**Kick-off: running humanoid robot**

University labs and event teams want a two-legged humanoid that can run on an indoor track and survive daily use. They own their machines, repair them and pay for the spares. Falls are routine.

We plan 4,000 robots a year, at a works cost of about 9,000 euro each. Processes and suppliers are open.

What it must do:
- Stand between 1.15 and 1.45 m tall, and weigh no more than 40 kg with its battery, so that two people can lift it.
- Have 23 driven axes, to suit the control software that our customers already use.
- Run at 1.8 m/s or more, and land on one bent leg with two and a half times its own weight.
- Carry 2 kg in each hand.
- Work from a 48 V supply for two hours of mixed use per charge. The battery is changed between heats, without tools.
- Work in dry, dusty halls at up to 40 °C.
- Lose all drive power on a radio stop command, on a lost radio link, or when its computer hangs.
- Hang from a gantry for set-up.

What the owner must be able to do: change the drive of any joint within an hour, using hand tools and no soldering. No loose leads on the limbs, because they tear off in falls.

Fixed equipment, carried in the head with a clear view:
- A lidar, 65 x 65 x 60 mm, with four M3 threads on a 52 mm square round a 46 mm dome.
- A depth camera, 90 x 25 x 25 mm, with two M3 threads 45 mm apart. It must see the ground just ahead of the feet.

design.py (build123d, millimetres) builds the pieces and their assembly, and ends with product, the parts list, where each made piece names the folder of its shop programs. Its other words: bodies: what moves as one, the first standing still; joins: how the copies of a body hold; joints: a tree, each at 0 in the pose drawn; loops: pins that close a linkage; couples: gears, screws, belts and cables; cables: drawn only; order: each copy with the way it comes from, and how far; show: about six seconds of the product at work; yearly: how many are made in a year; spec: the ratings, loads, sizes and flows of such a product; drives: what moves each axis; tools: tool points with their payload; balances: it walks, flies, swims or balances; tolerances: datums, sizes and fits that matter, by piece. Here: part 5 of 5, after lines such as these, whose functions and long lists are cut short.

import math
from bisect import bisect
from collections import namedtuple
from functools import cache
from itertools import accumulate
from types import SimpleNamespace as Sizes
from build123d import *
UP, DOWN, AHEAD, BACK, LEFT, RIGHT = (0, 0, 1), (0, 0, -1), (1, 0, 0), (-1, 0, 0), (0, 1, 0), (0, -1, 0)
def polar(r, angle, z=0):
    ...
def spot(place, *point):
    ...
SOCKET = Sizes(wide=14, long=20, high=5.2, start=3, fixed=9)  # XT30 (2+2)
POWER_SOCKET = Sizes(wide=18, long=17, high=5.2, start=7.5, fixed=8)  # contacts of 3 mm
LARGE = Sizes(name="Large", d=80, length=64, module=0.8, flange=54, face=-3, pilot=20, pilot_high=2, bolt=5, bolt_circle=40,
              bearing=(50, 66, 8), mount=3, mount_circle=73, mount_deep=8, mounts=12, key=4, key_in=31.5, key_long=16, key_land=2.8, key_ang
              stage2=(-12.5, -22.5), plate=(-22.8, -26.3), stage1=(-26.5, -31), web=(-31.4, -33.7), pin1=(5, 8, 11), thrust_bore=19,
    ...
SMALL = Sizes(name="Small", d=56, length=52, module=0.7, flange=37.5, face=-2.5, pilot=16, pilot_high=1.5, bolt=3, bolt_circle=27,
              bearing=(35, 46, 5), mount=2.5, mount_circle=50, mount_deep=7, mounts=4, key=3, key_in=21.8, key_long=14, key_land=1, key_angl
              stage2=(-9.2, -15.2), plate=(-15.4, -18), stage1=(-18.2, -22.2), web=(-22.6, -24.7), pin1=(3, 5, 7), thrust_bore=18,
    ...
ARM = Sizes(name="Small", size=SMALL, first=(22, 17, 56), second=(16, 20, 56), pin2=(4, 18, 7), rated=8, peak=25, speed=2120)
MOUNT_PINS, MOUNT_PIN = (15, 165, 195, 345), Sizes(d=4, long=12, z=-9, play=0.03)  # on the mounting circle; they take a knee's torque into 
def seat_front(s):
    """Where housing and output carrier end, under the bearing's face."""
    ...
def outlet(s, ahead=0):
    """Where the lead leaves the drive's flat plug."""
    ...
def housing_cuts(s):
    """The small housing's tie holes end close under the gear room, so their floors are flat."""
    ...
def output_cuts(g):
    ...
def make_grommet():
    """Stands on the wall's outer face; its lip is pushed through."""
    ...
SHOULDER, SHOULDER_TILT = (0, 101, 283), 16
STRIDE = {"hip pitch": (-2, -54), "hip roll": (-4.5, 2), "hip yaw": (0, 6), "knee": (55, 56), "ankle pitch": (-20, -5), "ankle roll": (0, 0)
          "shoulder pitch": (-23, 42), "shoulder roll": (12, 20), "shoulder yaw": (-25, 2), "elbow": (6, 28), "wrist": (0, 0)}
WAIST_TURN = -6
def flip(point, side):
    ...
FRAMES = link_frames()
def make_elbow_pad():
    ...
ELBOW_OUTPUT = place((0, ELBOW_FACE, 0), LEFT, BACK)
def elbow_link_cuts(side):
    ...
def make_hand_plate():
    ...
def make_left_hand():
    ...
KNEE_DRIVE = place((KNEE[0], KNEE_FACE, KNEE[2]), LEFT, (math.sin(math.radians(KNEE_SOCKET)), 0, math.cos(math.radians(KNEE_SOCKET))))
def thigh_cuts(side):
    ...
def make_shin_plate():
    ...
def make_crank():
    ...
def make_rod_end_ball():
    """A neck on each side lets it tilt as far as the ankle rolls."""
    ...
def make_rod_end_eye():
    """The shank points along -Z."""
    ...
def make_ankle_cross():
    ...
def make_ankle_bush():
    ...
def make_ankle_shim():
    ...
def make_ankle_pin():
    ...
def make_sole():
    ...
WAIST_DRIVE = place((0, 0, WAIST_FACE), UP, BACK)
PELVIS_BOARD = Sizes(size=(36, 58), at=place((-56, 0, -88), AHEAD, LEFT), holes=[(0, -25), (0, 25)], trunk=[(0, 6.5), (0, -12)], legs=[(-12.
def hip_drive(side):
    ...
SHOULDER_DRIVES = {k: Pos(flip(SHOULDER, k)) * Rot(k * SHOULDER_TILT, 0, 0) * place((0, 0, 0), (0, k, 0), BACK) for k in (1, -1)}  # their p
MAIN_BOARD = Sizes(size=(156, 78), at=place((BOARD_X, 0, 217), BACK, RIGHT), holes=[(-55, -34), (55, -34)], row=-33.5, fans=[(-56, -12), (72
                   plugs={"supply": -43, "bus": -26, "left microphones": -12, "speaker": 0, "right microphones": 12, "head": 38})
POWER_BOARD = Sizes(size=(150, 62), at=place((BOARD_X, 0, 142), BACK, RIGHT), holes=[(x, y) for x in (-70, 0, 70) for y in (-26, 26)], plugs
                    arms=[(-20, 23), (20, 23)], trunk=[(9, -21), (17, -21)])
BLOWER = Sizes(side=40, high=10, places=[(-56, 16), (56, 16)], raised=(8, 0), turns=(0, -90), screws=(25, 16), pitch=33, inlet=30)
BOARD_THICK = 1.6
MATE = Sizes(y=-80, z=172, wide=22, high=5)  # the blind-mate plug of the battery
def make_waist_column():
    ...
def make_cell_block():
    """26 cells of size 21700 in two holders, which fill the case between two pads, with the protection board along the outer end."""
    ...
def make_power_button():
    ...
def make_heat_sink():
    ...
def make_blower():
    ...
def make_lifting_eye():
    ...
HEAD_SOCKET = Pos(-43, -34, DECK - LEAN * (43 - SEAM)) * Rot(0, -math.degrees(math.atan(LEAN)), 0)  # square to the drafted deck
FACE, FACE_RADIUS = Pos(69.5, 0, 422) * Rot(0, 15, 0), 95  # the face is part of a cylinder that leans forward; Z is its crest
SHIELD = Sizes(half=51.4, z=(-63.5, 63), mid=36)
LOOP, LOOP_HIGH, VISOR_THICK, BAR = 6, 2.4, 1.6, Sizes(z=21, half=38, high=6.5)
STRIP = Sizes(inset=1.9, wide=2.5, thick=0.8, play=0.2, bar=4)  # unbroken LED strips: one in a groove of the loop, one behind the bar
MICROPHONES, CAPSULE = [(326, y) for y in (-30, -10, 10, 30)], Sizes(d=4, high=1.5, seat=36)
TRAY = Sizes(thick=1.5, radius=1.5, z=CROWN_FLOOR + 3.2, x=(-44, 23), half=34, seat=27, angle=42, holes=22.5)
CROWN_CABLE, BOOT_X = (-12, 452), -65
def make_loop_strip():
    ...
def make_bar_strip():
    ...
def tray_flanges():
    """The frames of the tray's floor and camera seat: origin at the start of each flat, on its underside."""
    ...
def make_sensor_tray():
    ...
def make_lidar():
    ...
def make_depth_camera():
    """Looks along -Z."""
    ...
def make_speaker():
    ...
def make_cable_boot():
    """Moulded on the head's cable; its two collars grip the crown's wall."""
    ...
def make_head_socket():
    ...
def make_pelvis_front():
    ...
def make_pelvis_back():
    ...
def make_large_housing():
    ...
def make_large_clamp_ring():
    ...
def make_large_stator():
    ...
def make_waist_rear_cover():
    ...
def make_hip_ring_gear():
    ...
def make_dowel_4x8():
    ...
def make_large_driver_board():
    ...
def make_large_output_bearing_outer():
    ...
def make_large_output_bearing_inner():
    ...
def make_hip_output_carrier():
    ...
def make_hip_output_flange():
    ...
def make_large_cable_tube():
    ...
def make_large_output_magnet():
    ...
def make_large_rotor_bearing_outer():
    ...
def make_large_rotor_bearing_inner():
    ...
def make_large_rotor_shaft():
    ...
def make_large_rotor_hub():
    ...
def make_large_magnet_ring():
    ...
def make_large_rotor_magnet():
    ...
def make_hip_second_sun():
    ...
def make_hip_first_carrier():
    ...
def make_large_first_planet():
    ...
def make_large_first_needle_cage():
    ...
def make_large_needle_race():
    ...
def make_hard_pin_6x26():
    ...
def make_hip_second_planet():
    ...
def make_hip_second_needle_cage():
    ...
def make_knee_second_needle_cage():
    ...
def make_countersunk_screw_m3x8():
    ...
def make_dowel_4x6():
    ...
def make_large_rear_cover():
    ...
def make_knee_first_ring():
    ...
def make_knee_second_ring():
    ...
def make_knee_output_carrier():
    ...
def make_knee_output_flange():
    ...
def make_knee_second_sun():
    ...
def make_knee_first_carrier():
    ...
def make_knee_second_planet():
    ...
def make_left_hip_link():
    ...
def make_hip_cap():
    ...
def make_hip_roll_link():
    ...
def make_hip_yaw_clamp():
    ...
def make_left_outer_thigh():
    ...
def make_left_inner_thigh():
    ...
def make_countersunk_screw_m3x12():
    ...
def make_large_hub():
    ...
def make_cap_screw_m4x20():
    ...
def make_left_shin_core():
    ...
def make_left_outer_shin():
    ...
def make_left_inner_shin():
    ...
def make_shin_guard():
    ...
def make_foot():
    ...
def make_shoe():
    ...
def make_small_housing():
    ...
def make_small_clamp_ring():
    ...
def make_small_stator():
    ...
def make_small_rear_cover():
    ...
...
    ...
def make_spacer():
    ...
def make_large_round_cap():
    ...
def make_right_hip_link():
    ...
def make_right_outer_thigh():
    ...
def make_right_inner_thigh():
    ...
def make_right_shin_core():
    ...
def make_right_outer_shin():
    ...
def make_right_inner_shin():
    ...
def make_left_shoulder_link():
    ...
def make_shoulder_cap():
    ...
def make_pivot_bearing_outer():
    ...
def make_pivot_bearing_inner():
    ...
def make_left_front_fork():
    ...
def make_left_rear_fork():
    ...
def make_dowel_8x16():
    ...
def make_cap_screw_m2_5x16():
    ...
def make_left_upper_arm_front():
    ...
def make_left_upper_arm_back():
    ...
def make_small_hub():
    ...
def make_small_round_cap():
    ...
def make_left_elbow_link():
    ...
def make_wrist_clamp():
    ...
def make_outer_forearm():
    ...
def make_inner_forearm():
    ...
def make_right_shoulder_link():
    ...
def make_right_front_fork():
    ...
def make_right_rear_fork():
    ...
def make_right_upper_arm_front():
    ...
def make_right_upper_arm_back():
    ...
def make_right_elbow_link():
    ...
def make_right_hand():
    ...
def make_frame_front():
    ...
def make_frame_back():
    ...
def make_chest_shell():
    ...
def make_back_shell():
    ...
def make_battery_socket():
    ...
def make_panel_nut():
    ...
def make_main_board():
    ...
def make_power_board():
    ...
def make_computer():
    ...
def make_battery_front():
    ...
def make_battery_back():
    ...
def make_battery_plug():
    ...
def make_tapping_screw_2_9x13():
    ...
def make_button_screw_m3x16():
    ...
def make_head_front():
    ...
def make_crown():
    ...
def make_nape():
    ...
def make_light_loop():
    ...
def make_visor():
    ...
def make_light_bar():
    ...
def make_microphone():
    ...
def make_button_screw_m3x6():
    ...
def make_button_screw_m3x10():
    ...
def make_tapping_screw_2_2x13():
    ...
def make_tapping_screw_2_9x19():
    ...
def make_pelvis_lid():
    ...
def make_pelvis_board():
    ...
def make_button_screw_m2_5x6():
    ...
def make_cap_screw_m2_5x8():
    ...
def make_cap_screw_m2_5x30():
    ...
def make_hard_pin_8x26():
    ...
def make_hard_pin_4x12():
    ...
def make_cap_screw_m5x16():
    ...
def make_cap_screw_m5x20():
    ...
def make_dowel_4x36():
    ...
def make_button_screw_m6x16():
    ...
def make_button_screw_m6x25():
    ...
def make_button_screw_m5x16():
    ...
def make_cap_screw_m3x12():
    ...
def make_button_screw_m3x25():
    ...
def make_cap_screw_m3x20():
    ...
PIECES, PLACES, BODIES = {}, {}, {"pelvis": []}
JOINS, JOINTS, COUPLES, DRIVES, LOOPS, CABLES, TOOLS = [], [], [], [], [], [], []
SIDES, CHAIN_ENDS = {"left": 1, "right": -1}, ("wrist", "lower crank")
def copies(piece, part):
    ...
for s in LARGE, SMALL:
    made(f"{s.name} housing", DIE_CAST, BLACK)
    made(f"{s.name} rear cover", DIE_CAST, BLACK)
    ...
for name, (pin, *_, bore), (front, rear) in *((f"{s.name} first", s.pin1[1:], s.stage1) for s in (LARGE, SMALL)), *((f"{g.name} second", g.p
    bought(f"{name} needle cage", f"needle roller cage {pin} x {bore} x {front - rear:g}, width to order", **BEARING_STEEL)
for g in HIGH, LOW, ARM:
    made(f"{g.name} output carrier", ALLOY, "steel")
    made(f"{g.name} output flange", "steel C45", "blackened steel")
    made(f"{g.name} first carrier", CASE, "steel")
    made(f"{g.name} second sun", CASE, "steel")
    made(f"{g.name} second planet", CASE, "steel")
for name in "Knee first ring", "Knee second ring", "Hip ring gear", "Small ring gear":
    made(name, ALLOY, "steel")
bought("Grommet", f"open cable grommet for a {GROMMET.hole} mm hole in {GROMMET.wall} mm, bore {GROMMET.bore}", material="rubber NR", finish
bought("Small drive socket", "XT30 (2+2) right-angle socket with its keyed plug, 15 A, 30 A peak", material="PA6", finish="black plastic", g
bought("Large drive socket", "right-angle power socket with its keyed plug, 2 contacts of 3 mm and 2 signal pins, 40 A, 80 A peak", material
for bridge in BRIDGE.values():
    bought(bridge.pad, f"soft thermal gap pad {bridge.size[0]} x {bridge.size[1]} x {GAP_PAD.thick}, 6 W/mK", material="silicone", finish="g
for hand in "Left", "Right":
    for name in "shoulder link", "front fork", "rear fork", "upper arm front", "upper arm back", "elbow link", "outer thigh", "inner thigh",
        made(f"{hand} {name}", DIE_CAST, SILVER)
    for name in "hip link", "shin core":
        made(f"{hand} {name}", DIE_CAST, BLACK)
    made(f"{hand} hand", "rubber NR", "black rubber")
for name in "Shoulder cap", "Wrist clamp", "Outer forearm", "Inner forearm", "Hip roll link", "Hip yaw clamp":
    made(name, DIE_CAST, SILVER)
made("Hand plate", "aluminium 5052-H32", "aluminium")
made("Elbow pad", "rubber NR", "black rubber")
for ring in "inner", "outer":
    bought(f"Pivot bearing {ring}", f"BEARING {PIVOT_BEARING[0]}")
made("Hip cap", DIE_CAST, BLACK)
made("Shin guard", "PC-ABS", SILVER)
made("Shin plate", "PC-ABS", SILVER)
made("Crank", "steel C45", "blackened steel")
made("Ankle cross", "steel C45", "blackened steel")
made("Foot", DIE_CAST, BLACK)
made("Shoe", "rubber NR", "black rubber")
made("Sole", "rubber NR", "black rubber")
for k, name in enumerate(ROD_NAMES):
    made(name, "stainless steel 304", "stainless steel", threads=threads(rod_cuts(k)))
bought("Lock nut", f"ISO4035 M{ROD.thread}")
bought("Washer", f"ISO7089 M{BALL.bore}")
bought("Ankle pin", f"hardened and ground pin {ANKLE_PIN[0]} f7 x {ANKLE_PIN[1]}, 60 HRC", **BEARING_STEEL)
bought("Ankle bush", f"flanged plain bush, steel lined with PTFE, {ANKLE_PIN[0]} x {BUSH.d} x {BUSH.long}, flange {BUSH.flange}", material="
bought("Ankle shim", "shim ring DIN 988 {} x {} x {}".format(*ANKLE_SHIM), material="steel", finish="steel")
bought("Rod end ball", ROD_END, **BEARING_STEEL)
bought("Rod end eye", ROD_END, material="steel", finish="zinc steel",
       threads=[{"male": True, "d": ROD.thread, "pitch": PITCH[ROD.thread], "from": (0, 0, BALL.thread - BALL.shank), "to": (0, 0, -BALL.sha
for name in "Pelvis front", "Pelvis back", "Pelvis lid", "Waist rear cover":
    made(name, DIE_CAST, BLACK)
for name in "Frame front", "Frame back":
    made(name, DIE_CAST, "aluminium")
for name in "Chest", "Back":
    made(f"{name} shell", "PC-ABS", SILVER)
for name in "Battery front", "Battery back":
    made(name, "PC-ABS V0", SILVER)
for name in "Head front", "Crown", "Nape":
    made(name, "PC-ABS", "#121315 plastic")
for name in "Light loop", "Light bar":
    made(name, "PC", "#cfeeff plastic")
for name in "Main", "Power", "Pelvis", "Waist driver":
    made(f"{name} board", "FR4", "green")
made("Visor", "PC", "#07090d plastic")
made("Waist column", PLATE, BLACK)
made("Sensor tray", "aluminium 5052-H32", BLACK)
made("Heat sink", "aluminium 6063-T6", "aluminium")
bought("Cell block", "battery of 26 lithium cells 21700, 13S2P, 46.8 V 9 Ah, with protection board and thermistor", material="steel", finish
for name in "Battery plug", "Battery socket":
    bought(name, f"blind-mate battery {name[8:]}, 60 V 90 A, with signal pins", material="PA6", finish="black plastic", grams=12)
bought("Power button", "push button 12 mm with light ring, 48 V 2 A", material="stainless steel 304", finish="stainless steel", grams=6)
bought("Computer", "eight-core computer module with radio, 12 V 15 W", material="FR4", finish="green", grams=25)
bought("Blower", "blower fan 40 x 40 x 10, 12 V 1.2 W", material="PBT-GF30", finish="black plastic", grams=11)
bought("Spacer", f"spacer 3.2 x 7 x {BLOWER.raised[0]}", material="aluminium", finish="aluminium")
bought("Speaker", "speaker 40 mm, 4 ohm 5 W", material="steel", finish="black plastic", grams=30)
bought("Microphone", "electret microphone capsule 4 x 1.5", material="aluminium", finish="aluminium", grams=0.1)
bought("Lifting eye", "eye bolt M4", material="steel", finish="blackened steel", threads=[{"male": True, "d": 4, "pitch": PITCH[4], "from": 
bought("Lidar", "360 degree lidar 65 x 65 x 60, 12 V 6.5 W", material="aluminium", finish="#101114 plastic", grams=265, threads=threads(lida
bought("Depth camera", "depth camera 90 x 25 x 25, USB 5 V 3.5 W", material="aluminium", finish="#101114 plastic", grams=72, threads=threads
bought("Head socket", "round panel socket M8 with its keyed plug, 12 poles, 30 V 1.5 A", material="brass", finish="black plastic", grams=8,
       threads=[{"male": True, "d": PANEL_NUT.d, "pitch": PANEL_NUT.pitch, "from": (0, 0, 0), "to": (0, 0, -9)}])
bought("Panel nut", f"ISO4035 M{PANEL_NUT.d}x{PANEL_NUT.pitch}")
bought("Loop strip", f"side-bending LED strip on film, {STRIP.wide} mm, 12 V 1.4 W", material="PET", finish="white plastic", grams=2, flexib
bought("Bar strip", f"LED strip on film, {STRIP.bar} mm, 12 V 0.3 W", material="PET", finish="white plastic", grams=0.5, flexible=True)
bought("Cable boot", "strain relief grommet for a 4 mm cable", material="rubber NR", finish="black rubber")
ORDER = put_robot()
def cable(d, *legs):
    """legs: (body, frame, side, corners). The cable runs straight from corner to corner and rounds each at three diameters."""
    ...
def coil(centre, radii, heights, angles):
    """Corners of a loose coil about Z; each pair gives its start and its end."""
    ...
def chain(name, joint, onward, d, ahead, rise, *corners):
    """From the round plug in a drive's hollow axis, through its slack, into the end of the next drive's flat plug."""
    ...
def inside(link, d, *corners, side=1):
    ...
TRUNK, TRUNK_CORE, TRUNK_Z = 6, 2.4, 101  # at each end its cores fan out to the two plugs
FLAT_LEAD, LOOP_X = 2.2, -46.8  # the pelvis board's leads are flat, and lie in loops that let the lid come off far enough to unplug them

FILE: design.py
# A joint's lead plugs in at both ends. Its cores lie loose, without a jacket, and its slack lies in loops that wind and unwind with the joint. Drawn out, the slack lets the next drive be
# plugged in outside its link. Each row: drive, next drive, diameter, the last corner's distance from the flat plug, the first corner's height on the axis, and the other corners about the output.
LEADS = [("shoulder pitch", "shoulder roll", SMALL.cable, 10, 8.5, (7, 19, 17.5), (21.5, -2.5, 28.5), (11.5, -9.5, 19), (-1, -11.5, 10.5), (-13, 9, 5), (7.5, 16, 14), (14.5, 4, 13.5), (13.5, -1, 14), (9, -18.5, 13),
          (-9, -15, 6.5), (-24, -10, 7.5), (-27.5, 1.5, 6.5), (-22.5, 13.5, 7.5), (-19, 21, 8), (5.5, 20.5, 6), (6, 2.5, 11), (18.5, -12.5, 9)),  # 320 long, for 165 degrees each way
         ("shoulder roll", "shoulder yaw", SMALL.cable, 10, 10, (-20, -1, 9), (-24.5, -16, 6.5), (-33.5, -30.5, 3.5), (-46, -13, 1), (-43, 11, 1), (-17, 15, 3.5), (-22.5, -12.5, 5), (-38.5, -6.5, 5.5)),  # 200, for 110
         ("shoulder yaw", "elbow", SMALL.cable, 13.5, 14, (-15, 10.5, 20.5), *coil((-6.5, -1.5), (17.5, 13.5), (23.5, 41.5), (195, 1435))),  # 430, for 150
         ("elbow", "wrist", SMALL.cable, 13.5, 9, (-19.5, -1.5, 11.5), *coil((-34.5, -6), (22.5, 11.5), (7, 5.5), (290, -40)), (-33, -16, 8)),  # 210, for 90
         ("hip pitch", "hip roll", LARGE.cable, 22.5, 11, (7, 17, 18.5), (18.5, 16.5, 48), (12.5, -27, 30), (-14, -12, 7.5), (-10, 28.5, 10), (26, 21, 8), (23, -26.5, 8)),  # 325, for 155
         ("hip roll", "hip yaw", 4.5, 18.5, 3, (12, -10, 18.5), *coil((1.5, 2.5), (21.5, 20), (24.5, 12.5), (30, 515)), (-26, -1.5, 19.5)),  # 315, for 100
         ("hip yaw", "knee", 4.5, 25, 33, (-21, 13, 58), *coil((-4, -20), (21, 21), (55, 82), (210, 865)), (-30, -30, 131)),  # 465, for 158
         ("knee", "upper crank", 4, 4, 2.5, (6, -13, 18.5), *coil((1, -1), (24, 17.5), (22, 15.5), (35, 465)), (-28.5, -4, 14.5)),  # 295, for 85
         ("upper crank", "lower crank", SMALL.cable, 10, 12, (6, -27, 14), (-29, -18, 11))]  # 125, for 55
on_board = lambda board, at, high: spot(board.at, *at, BOARD_THICK + high)
for name, side in SIDES.items():
    _, y, z = start = on_board(POWER_BOARD, POWER_BOARD.arms[0], SOCKET.long)
    inside("waist", SMALL.cable, start, (-70, y, z), (-65, y, 262), (-42, y, SHOULDER[2] - 3), *(spot(SHOULDER_DRIVES[1], *outlet(SMALL, ahead)) for ahead in (19, 0)), side=side)
    _, y, z = start = on_board(PELVIS_BOARD, PELVIS_BOARD.legs[1], 0)
    end = spot(hip_drive(1), *outlet(LARGE))
    inside("pelvis", FLAT_LEAD, start, (LOOP_X, y, z), (LOOP_X, 18.5, -119.5), (LOOP_X, 2.5, -119.5), (LOOP_X, *end[1:]), end, side=side)
    for row in LEADS:
        chain(name, *row)
ABOVE, BELOW = (-48, sum(on_board(POWER_BOARD, at, 0)[1] for at in POWER_BOARD.trunk) / 2, TRUNK_Z), (-12, 0, -108)
cable(TRUNK, ("torso", FRAMES["waist"].link, 1, [ABOVE, (0, 0, TRUNK_Z), (0, 0, 20)]), ("pelvis", FRAMES["pelvis"].link, 1, [(0, 0, -72), (34, 0, -100), (8, 0, -130), BELOW]))
for above, below in zip(POWER_BOARD.trunk, PELVIS_BOARD.trunk):
    _, y, z = start = on_board(POWER_BOARD, above, POWER_SOCKET.long)
    inside("waist", TRUNK_CORE, start, (-65, y, z), (-61, y, TRUNK_Z), ABOVE)
    inside("pelvis", TRUNK_CORE, BELOW, *(on_board(PELVIS_BOARD, below, POWER_SOCKET.long + ahead) for ahead in (14, 0)))
_, y, z = start = on_board(PELVIS_BOARD, PELVIS_BOARD.waist, 0)
end = spot(WAIST_DRIVE, *outlet(LARGE))
inside("pelvis", FLAT_LEAD, start, (LOOP_X, y, z), (LOOP_X, y, end[2]), spot(WAIST_DRIVE, *outlet(LARGE, 6)), end)
inside("waist", 6, (-5, -92.2, MATE.z), (-44, -92.2, 150), (-44, -72, 143))
for k in 1, -1:
    inside("waist", 3, (0, -67.8, MATE.z + k * 8), (0, -72.8, MATE.z + k * 6))
    inside("waist", 1.5, (k * 2, 92, 207), (k * 2, 90, 192))
PLUG_Z, BOARD_GAP = spot(MAIN_BOARD.at, 0, MAIN_BOARD.row)[2], 175.5
for (name, high), start in zip((("supply", 6), ("bus", 4)), POWER_BOARD.plugs):
    ends = spot(POWER_BOARD.at, *start, BOARD_THICK + high), spot(MAIN_BOARD.at, MAIN_BOARD.plugs[name], MAIN_BOARD.row, BOARD_THICK + high)
    inside("waist", 2.5, ends[0], *((-56, y, z) for _, y, z in ends), ends[1])
behind = lambda y: [(-43, y, PLUG_Z), (-43, y, BOARD_GAP), (-34.5, y, BOARD_GAP), (-34.5, y, 299)]  # from a plug round the main board's edge, and up behind it
for y in -1, 1:
    inside("waist", 1.2, *behind(y), (-9, 10.4 * y, 299), (-9, 10.4 * y, 314.5), (44, 10.4 * y, 314.5), (44, 4 * y, 291.5))
for z, y in MICROPHONES:
    for k in 0.5, -0.5:
        way = math.copysign(11, y) + y / 10 + k
        inside("waist", 0.8, *behind(way), (-9, way, 299), (-9, way, z), (12, way, z), (CAPSULE.seat - CAPSULE.high, y + 2 * k, z))
HEAD_PLUG, HEAD_SPLIT, CAMERA_SEAT = -MAIN_BOARD.plugs["head"], (-50, *CROWN_CABLE), tray_flanges()[1][0] * Pos(TRAY.seat / 2, -39, 0)
inside("waist", 4, (-43, HEAD_PLUG, PLUG_Z), (-64, HEAD_PLUG, PLUG_Z), (-64, -28, 272), spot(HEAD_SOCKET, 0, 0, -26), spot(HEAD_SOCKET, 0, 0, -9))
inside("waist", 4, spot(HEAD_SOCKET, 0, 0, 24), spot(HEAD_SOCKET, 0, 0, 40), (-92, -20, 405), (-96, *CROWN_CABLE), (-44, *CROWN_CABLE))
inside("waist", 2, HEAD_SPLIT, (-47, -6, 486), (27, -22, 486), spot(CAMERA_SEAT, 0, 0, 11), spot(CAMERA_SEAT))
for k in 0.5, -0.5:  # both leads of each LED strip and each blower
    inside("waist", 0.8, HEAD_SPLIT, (-47, 3 + k, 486), (56, 1 + k, 486), (74, 2 * k, 479.5), spot(FACE, 0, 3 * k, SHIELD.z[1] - STRIP.inset - STRIP.wide))
    inside("waist", 0.8, HEAD_SPLIT, (-47, 5 + k, 486), (56, 3 + k, 486), (70, 24 + k, 470), *(spot(FACE, x, BAR.half - 6, BAR.z + k * STRIP.bar / 2) for x in (-15 + k, -10.4)))
    for (x, y), raised, at in zip(BLOWER.places, BLOWER.raised, MAIN_BOARD.fans):
        inside("waist", 0.8, on_board(MAIN_BOARD, (at[0] + 1.25 * k, y - BLOWER.side / 2), raised + 7), on_board(MAIN_BOARD, (at[0] + 1.25 * k, at[1]), 4))
inside("waist", 1, on_board(MAIN_BOARD, MAIN_BOARD.aerial, 0), on_board(MAIN_BOARD, MAIN_BOARD.aerial, 4), on_board(MAIN_BOARD, (-80, MAIN_BOARD.aerial[1] - 10), 4), on_board(MAIN_BOARD, (-80, -55), 4))  # the stop receiver's quarter-wave aerial


# ---------------------------------------------------------------- Close positions: pins that go in together, from the face and the register of their joint
def close_pins(face, register, cuts, side=1):
    return {"general": "ISO 2768-mK", "datums": [flip(face, side), flip(register, side)],
            "features": [{"at": flip(tuple(Vector(c.at) + Vector(c.way) * 2), side), "position": PIN_POSITION} for c in cuts if c.kind == "ream"]}


PIN_POSITION = 0.02
TOLERANCES = {"Large housing": close_pins(polar(LARGE.mount_circle / 2, 45, seat_front(LARGE)), polar(LARGE.d / 2, 45, MOUNT_PIN.z), [c for c in housing_cuts(LARGE) if c.way == DOWN]),
              "Small output carrier": close_pins(polar(SMALL.pilot / 2 + 1.5, 60, seat_front(SMALL)), (SMALL.pilot / 2, 0, 0), output_cuts(ARM))}
for name, side in SIDES.items():
    TOLERANCES[f"{name.title()} outer thigh"] = close_pins(*(spot(KNEE_DRIVE, *polar(d / 2, 45, z)) for d, z in ((LARGE.mount_circle, -0.5), (LARGE.d, -0.7))), thigh_cuts(1), side)
    TOLERANCES[f"{name.title()} elbow link"] = close_pins(*(spot(ELBOW_OUTPUT, *polar(d / 2, 60, z)) for d, z in ((SMALL.bolt_circle, 0), (SMALL.pilot, 2))), elbow_link_cuts(1), side)

# The rated loads: 2 kg in each hand, and each drive's continuous torque.
LOADS = [*({"on": tool["on"], "newtons": 10 * tool["payload_kg"], "way": DOWN, "at": tool["at"]} for tool in TOOLS), *({"joint": drive["joint"], "newton_metres": drive["rated"]} for drive in DRIVES)]


SWING, STANCE = {"hip pitch": -28, "knee": 120, "ankle pitch": 10, "ankle roll": 6, "shoulder pitch": 12}, {"hip pitch": -33, "knee": 68, "ankle pitch": -39, "ankle roll": -2, "shoulder pitch": 12}
ARM_OUT = {"shoulder roll": 19, "shoulder yaw": 0}
GREETING = ({"hip roll": 8, "hip yaw": 20, "shoulder pitch": -50, "shoulder roll": 30, "shoulder yaw": 15, "elbow": -30, "wrist": 70},
            {"hip roll": 8, "hip yaw": -8, "shoulder pitch": -125, "shoulder roll": 40, "shoulder yaw": 30, "elbow": 0, "wrist": -60})
WAVE = {"shoulder yaw": -10, "wrist": 60}


def gait(phase):
    """The angles of one side at a quarter of the stride: toe-off, heel up, reach and stance."""
    return (SWING, STANCE)[phase // 2] if phase % 2 else {joint: STRIDE[joint][phase // 2] for joint in SWING}


def pose(seconds, waist, left, right):
    angles = {"waist": waist, **{f"{name} {joint}": angle for name, side in (("left", left), ("right", right)) for joint, angle in side.items()}}
    return {"move": {joint: angle - FRAMES[joint].angle for joint, angle in angles.items()}, "seconds": seconds}


SHOW = [*(pose(0.8, WAIST_TURN, {**gait(k % 4), **ARM_OUT}, gait((k + 2) % 4)) for k in range(1, 5)), pose(1.3, 25, *GREETING), pose(1.3, 25, {}, WAVE)]


if __name__ == "__main__":
    assembly = Compound(children=[
        *copies("Pelvis front", make_pelvis_front()),  # Pelvis front
        *copies("Pelvis back", make_pelvis_back()),  # Pelvis back
        *copies("Large housing", make_large_housing()),  # Large housing
        *copies("Large clamp ring", make_large_clamp_ring()),  # Large clamp ring
        *copies("Large stator", make_large_stator()),  # Large stator
        *copies("Large thrust washer", make_large_thrust_washer()),  # Large thrust washer
        *copies("Waist rear cover", make_waist_rear_cover()),  # Waist rear cover
        *copies("Waist driver board", make_waist_driver_board()),  # Waist driver board
        *copies("Hip ring gear", make_hip_ring_gear()),  # Hip ring gear
        *copies("Large key", make_large_key()),  # Large key
        *copies("Large output bearing outer", make_large_output_bearing_outer()),  # Large output bearing outer
        *copies("Large output bearing inner", make_large_output_bearing_inner()),  # Large output bearing inner
        *copies("Hip output carrier", make_hip_output_carrier()),  # Hip output carrier
        *copies("Hip output flange", make_hip_output_flange()),  # Hip output flange
        *copies("Large cable tube", make_large_cable_tube()),  # Large cable tube
        *copies("Large output magnet", make_large_output_magnet()),  # Large output magnet
        *copies("Large rotor bearing outer", make_large_rotor_bearing_outer()),  # Large rotor bearing outer
        *copies("Large rotor bearing inner", make_large_rotor_bearing_inner()),  # Large rotor bearing inner
        *copies("Large rotor shaft", make_large_rotor_shaft()),  # Large rotor shaft
        *copies("Large rotor hub", make_large_rotor_hub()),  # Large rotor hub
        *copies("Large magnet ring", make_large_magnet_ring()),  # Large magnet ring
        *copies("Large rotor magnet", make_large_rotor_magnet()),  # Large rotor magnet
        *copies("Hip second sun", make_hip_second_sun()),  # Hip second sun
        *copies("Hip first carrier", make_hip_first_carrier()),  # Hip first carrier
        *copies("Large first planet", make_large_first_planet()),  # Large first planet
        *copies("Large needle race", make_large_needle_race()),  # Large needle race
        *copies("Large first needle cage", make_large_first_needle_cage()),  # Large first needle cage
        *copies("Hard pin 6x26", make_hard_pin_6x26()),  # Hard pin 6x26
        *copies("Hip second planet", make_hip_second_planet()),  # Hip second planet
        *copies("Hip second needle cage", make_hip_second_needle_cage()),  # Hip second needle cage
        *copies("Countersunk screw M3x8", make_countersunk_screw_m3x8()),  # Countersunk screw M3x8
        *copies("Countersunk screw M2.5x8", make_countersunk_screw_m2_5x8()),  # Countersunk screw M2.5x8
        *copies("Cap screw M2.5x30", make_cap_screw_m2_5x30()),  # Cap screw M2.5x30
        *copies("Gap pad", make_gap_pad()),  # Gap pad

        *copies("Large drive socket", make_large_drive_socket()),  # Large drive socket
        *copies("Large board spacer", make_large_board_spacer()),  # Large board spacer
        *copies("Large lip seal", make_large_lip_seal()),  # Large lip seal
        *copies("Large cover gasket", make_large_cover_gasket()),  # Large cover gasket
        *copies("Large seal shim", make_large_seal_shim()),  # Large seal shim
        *copies("Large tube seal", make_large_tube_seal()),  # Large tube seal
        *copies("Large lead header", make_large_lead_header()),  # Large lead header
        *copies("Large lead plug", make_large_lead_plug()),  # Large lead plug
        *copies("Large cable liner", make_large_cable_liner()),  # Large cable liner
        *copies("Dowel 4x6", make_dowel_4x6()),  # Dowel 4x6
        *copies("Grommet", make_grommet()),  # Grommet
        *copies("Large rear cover", make_large_rear_cover()),  # Large rear cover
        *copies("Large driver board", make_large_driver_board()),  # Large driver board
        *copies("Knee first ring", make_knee_first_ring()),  # Knee first ring
        *copies("Knee second ring", make_knee_second_ring()),  # Knee second ring
        *copies("Knee output carrier", make_knee_output_carrier()),  # Knee output carrier
        *copies("Knee output flange", make_knee_output_flange()),  # Knee output flange
        *copies("Knee second sun", make_knee_second_sun()),  # Knee second sun
        *copies("Knee first carrier", make_knee_first_carrier()),  # Knee first carrier
        *copies("Hard pin 8x26", make_hard_pin_8x26()),  # Hard pin 8x26
        *copies("Knee second planet", make_knee_second_planet()),  # Knee second planet
        *copies("Knee second needle cage", make_knee_second_needle_cage()),  # Knee second needle cage
        *copies("Hard pin 4x12", make_hard_pin_4x12()),  # Hard pin 4x12
        *copies("Left hip link", make_left_hip_link()),  # Left hip link
        *copies("Hip cap", make_hip_cap()),  # Hip cap
        *copies("Hip roll link", make_hip_roll_link()),  # Hip roll link
        *copies("Hip yaw clamp", make_hip_yaw_clamp()),  # Hip yaw clamp
        *copies("Left outer thigh", make_left_outer_thigh()),  # Left outer thigh
        *copies("Left inner thigh", make_left_inner_thigh()),  # Left inner thigh
        *copies("Countersunk screw M3x12", make_countersunk_screw_m3x12()),  # Countersunk screw M3x12
        *copies("Large hub", make_large_hub()),  # Large hub
        *copies("Dowel 4x8", make_dowel_4x8()),  # Dowel 4x8
        *copies("Cap screw M5x16", make_cap_screw_m5x16()),  # Cap screw M5x16
        *copies("Cap screw M5x20", make_cap_screw_m5x20()),  # Cap screw M5x20
        *copies("Cap screw M4x20", make_cap_screw_m4x20()),  # Cap screw M4x20
        *copies("Left shin core", make_left_shin_core()),  # Left shin core
        *copies("Left outer shin", make_left_outer_shin()),  # Left outer shin
        *copies("Left inner shin", make_left_inner_shin()),  # Left inner shin
        *copies("Shin guard", make_shin_guard()),  # Shin guard
        *copies("Foot", make_foot()),  # Foot
        *copies("Shoe", make_shoe()),  # Shoe
        *copies("Sole", make_sole()),  # Sole
        *copies("Ankle cross", make_ankle_cross()),  # Ankle cross
        *copies("Ankle shim", make_ankle_shim()),  # Ankle shim
        *copies("Ankle pin", make_ankle_pin()),  # Ankle pin
        *copies("Ankle bush", make_ankle_bush()),  # Ankle bush
        *copies("Dowel 4x36", make_dowel_4x36()),  # Dowel 4x36
        *copies("Small housing", make_small_housing()),  # Small housing
        *copies("Small clamp ring", make_small_clamp_ring()),  # Small clamp ring
        *copies("Small stator", make_small_stator()),  # Small stator
        *copies("Small thrust washer", make_small_thrust_washer()),  # Small thrust washer
        *copies("Small rear cover", make_small_rear_cover()),  # Small rear cover
        *copies("Small driver board", make_small_driver_board()),  # Small driver board
        *copies("Small ring gear", make_small_ring_gear()),  # Small ring gear
        *copies("Small key", make_small_key()),  # Small key
        *copies("Small output bearing outer", make_small_output_bearing_outer()),  # Small output bearing outer
        *copies("Small output bearing inner", make_small_output_bearing_inner()),  # Small output bearing inner
        *copies("Small output carrier", make_small_output_carrier()),  # Small output carrier
        *copies("Small output flange", make_small_output_flange()),  # Small output flange
        *copies("Small cable tube", make_small_cable_tube()),  # Small cable tube
        *copies("Small output magnet", make_small_output_magnet()),  # Small output magnet
        *copies("Small rotor bearing outer", make_small_rotor_bearing_outer()),  # Small rotor bearing outer
        *copies("Small rotor bearing inner", make_small_rotor_bearing_inner()),  # Small rotor bearing inner
        *copies("Small rotor shaft", make_small_rotor_shaft()),  # Small rotor shaft
        *copies("Small rotor hub", make_small_rotor_hub()),  # Small rotor hub
        *copies("Small magnet ring", make_small_magnet_ring()),  # Small magnet ring
        *copies("Small rotor magnet", make_small_rotor_magnet()),  # Small rotor magnet
        *copies("Small second sun", make_small_second_sun()),  # Small second sun
        *copies("Small first carrier", make_small_first_carrier()),  # Small first carrier
        *copies("Small first planet", make_small_first_planet()),  # Small first planet
        *copies("Small needle race", make_small_needle_race()),  # Small needle race
        *copies("Small first needle cage", make_small_first_needle_cage()),  # Small first needle cage
        *copies("Hard pin 4x18", make_hard_pin_4x18()),  # Hard pin 4x18
        *copies("Small second planet", make_small_second_planet()),  # Small second planet
        *copies("Small second needle cage", make_small_second_needle_cage()),  # Small second needle cage
        *copies("Cap screw M2x25", make_cap_screw_m2x25()),  # Cap screw M2x25
        *copies("Small gap pad", make_small_gap_pad()),  # Small gap pad
        *copies("Small drive socket", make_small_drive_socket()),  # Small drive socket
        *copies("Small board spacer", make_small_board_spacer()),  # Small board spacer
        *copies("Small lip seal", make_small_lip_seal()),  # Small lip seal
        *copies("Small cover gasket", make_small_cover_gasket()),  # Small cover gasket
        *copies("Small seal shim", make_small_seal_shim()),  # Small seal shim
        *copies("Small tube seal", make_small_tube_seal()),  # Small tube seal
        *copies("Small lead header", make_small_lead_header()),  # Small lead header
        *copies("Small lead plug", make_small_lead_plug()),  # Small lead plug
        *copies("Small cable liner", make_small_cable_liner()),  # Small cable liner
        *copies("Dowel 3x6", make_dowel_3x6()),  # Dowel 3x6
        *copies("Crank", make_crank()),  # Crank
        *copies("Long rod", make_long_rod()),  # Long rod
        *copies("Lock nut", make_lock_nut()),  # Lock nut
        *copies("Rod end eye", make_rod_end_eye()),  # Rod end eye
        *copies("Rod end ball", make_rod_end_ball()),  # Rod end ball
        *copies("Button screw M6x16", make_button_screw_m6x16()),  # Button screw M6x16
        *copies("Button screw M6x25", make_button_screw_m6x25()),  # Button screw M6x25
        *copies("Washer", make_washer()),  # Washer
        *copies("Short rod", make_short_rod()),  # Short rod
        *copies("Button screw M3x8", make_button_screw_m3x8()),  # Button screw M3x8
        *copies("Cap screw M4x40", make_cap_screw_m4x40()),  # Cap screw M4x40
        *copies("Shin plate", make_shin_plate()),  # Shin plate
        *copies("Button screw M2.5x6", make_button_screw_m2_5x6()),  # Button screw M2.5x6
        *copies("Button screw M5x16", make_button_screw_m5x16()),  # Button screw M5x16
        *copies("Cap screw M4x25", make_cap_screw_m4x25()),  # Cap screw M4x25
        *copies("Large round cap", make_large_round_cap()),  # Large round cap
        *copies("Right hip link", make_right_hip_link()),  # Right hip link
        *copies("Right outer thigh", make_right_outer_thigh()),  # Right outer thigh
        *copies("Right inner thigh", make_right_inner_thigh()),  # Right inner thigh
        *copies("Right shin core", make_right_shin_core()),  # Right shin core
        *copies("Right outer shin", make_right_outer_shin()),  # Right outer shin
        *copies("Right inner shin", make_right_inner_shin()),  # Right inner shin
        *copies("Left shoulder link", make_left_shoulder_link()),  # Left shoulder link
        *copies("Shoulder cap", make_shoulder_cap()),  # Shoulder cap
        *copies("Pivot bearing outer", make_pivot_bearing_outer()),  # Pivot bearing outer
        *copies("Pivot bearing inner", make_pivot_bearing_inner()),  # Pivot bearing inner
        *copies("Left front fork", make_left_front_fork()),  # Left front fork
        *copies("Left rear fork", make_left_rear_fork()),  # Left rear fork
        *copies("Dowel 8x16", make_dowel_8x16()),  # Dowel 8x16
        *copies("Cap screw M3x12", make_cap_screw_m3x12()),  # Cap screw M3x12
        *copies("Cap screw M2.5x16", make_cap_screw_m2_5x16()),  # Cap screw M2.5x16
        *copies("Left upper arm front", make_left_upper_arm_front()),  # Left upper arm front
        *copies("Left upper arm back", make_left_upper_arm_back()),  # Left upper arm back
        *copies("Elbow pad", make_elbow_pad()),  # Elbow pad
        *copies("Small hub", make_small_hub()),  # Small hub
        *copies("Dowel 3x8", make_dowel_3x8()),  # Dowel 3x8
        *copies("Cap screw M3x20", make_cap_screw_m3x20()),  # Cap screw M3x20
        *copies("Small round cap", make_small_round_cap()),  # Small round cap
        *copies("Left elbow link", make_left_elbow_link()),  # Left elbow link
        *copies("Wrist clamp", make_wrist_clamp()),  # Wrist clamp
        *copies("Outer forearm", make_outer_forearm()),  # Outer forearm
        *copies("Inner forearm", make_inner_forearm()),  # Inner forearm
        *copies("Hand plate", make_hand_plate()),  # Hand plate
        *copies("Left hand", make_left_hand()),  # Left hand
        *copies("Right shoulder link", make_right_shoulder_link()),  # Right shoulder link
        *copies("Right front fork", make_right_front_fork()),  # Right front fork
        *copies("Right rear fork", make_right_rear_fork()),  # Right rear fork
        *copies("Right upper arm front", make_right_upper_arm_front()),  # Right upper arm front
        *copies("Right upper arm back", make_right_upper_arm_back()),  # Right upper arm back
        *copies("Right elbow link", make_right_elbow_link()),  # Right elbow link
        *copies("Right hand", make_right_hand()),  # Right hand
        *copies("Waist column", make_waist_column()),  # Waist column
        *copies("Frame front", make_frame_front()),  # Frame front
        *copies("Frame back", make_frame_back()),  # Frame back
        *copies("Chest shell", make_chest_shell()),  # Chest shell
        *copies("Back shell", make_back_shell()),  # Back shell
        *copies("Battery socket", make_battery_socket()),  # Battery socket
        *copies("Button screw M3x6", make_button_screw_m3x6()),  # Button screw M3x6
        *copies("Speaker", make_speaker()),  # Speaker
        *copies("Head socket", make_head_socket()),  # Head socket
        *copies("Panel nut", make_panel_nut()),  # Panel nut
        *copies("Lifting eye", make_lifting_eye()),  # Lifting eye
        *copies("Main board", make_main_board()),  # Main board
        *copies("Power board", make_power_board()),  # Power board
        *copies("Computer", make_computer()),  # Computer
        *copies("Heat sink", make_heat_sink()),  # Heat sink
        *copies("Blower", make_blower()),  # Blower
        *copies("Spacer", make_spacer()),  # Spacer
        *copies("Battery front", make_battery_front()),  # Battery front
        *copies("Battery back", make_battery_back()),  # Battery back
        *copies("Cell block", make_cell_block()),  # Cell block
        *copies("Battery plug", make_battery_plug()),  # Battery plug
        *copies("Power button", make_power_button()),  # Power button
        *copies("Tapping screw 2.9x13", make_tapping_screw_2_9x13()),  # Tapping screw 2.9x13
        *copies("Button screw M3x25", make_button_screw_m3x25()),  # Button screw M3x25
        *copies("Button screw M3x16", make_button_screw_m3x16()),  # Button screw M3x16
        *copies("Head front", make_head_front()),  # Head front
        *copies("Crown", make_crown()),  # Crown
        *copies("Nape", make_nape()),  # Nape
        *copies("Light loop", make_light_loop()),  # Light loop
        *copies("Visor", make_visor()),  # Visor
        *copies("Light bar", make_light_bar()),  # Light bar
        *copies("Loop strip", make_loop_strip()),  # Loop strip
        *copies("Bar strip", make_bar_strip()),  # Bar strip
        *copies("Microphone", make_microphone()),  # Microphone
        *copies("Sensor tray", make_sensor_tray()),  # Sensor tray
        *copies("Lidar", make_lidar()),  # Lidar
        *copies("Depth camera", make_depth_camera()),  # Depth camera
        *copies("Cable boot", make_cable_boot()),  # Cable boot
        *copies("Button screw M3x10", make_button_screw_m3x10()),  # Button screw M3x10
        *copies("Tapping screw 2.2x13", make_tapping_screw_2_2x13()),  # Tapping screw 2.2x13
        *copies("Tapping screw 2.9x19", make_tapping_screw_2_9x19()),  # Tapping screw 2.9x19
        *copies("Pelvis lid", make_pelvis_lid()),  # Pelvis lid
        *copies("Pelvis board", make_pelvis_board()),  # Pelvis board
        *copies("Cap screw M2.5x8", make_cap_screw_m2_5x8()),  # Cap screw M2.5x8
    ])

product = {"name": "Running humanoid robot", "yearly": 4000, "pieces": PIECES, "bodies": BODIES, "joins": JOINS, "joints": JOINTS, "loops": LOOPS, "couples": COUPLES,
           "drives": DRIVES, "tools": TOOLS, "balances": True, "order": ORDER, "show": SHOW, "cables": CABLES, "tolerances": TOLERANCES,
           "spec": {"grams": 35000, "volts": 48, "run_hours": 2, "loads": LOADS}}
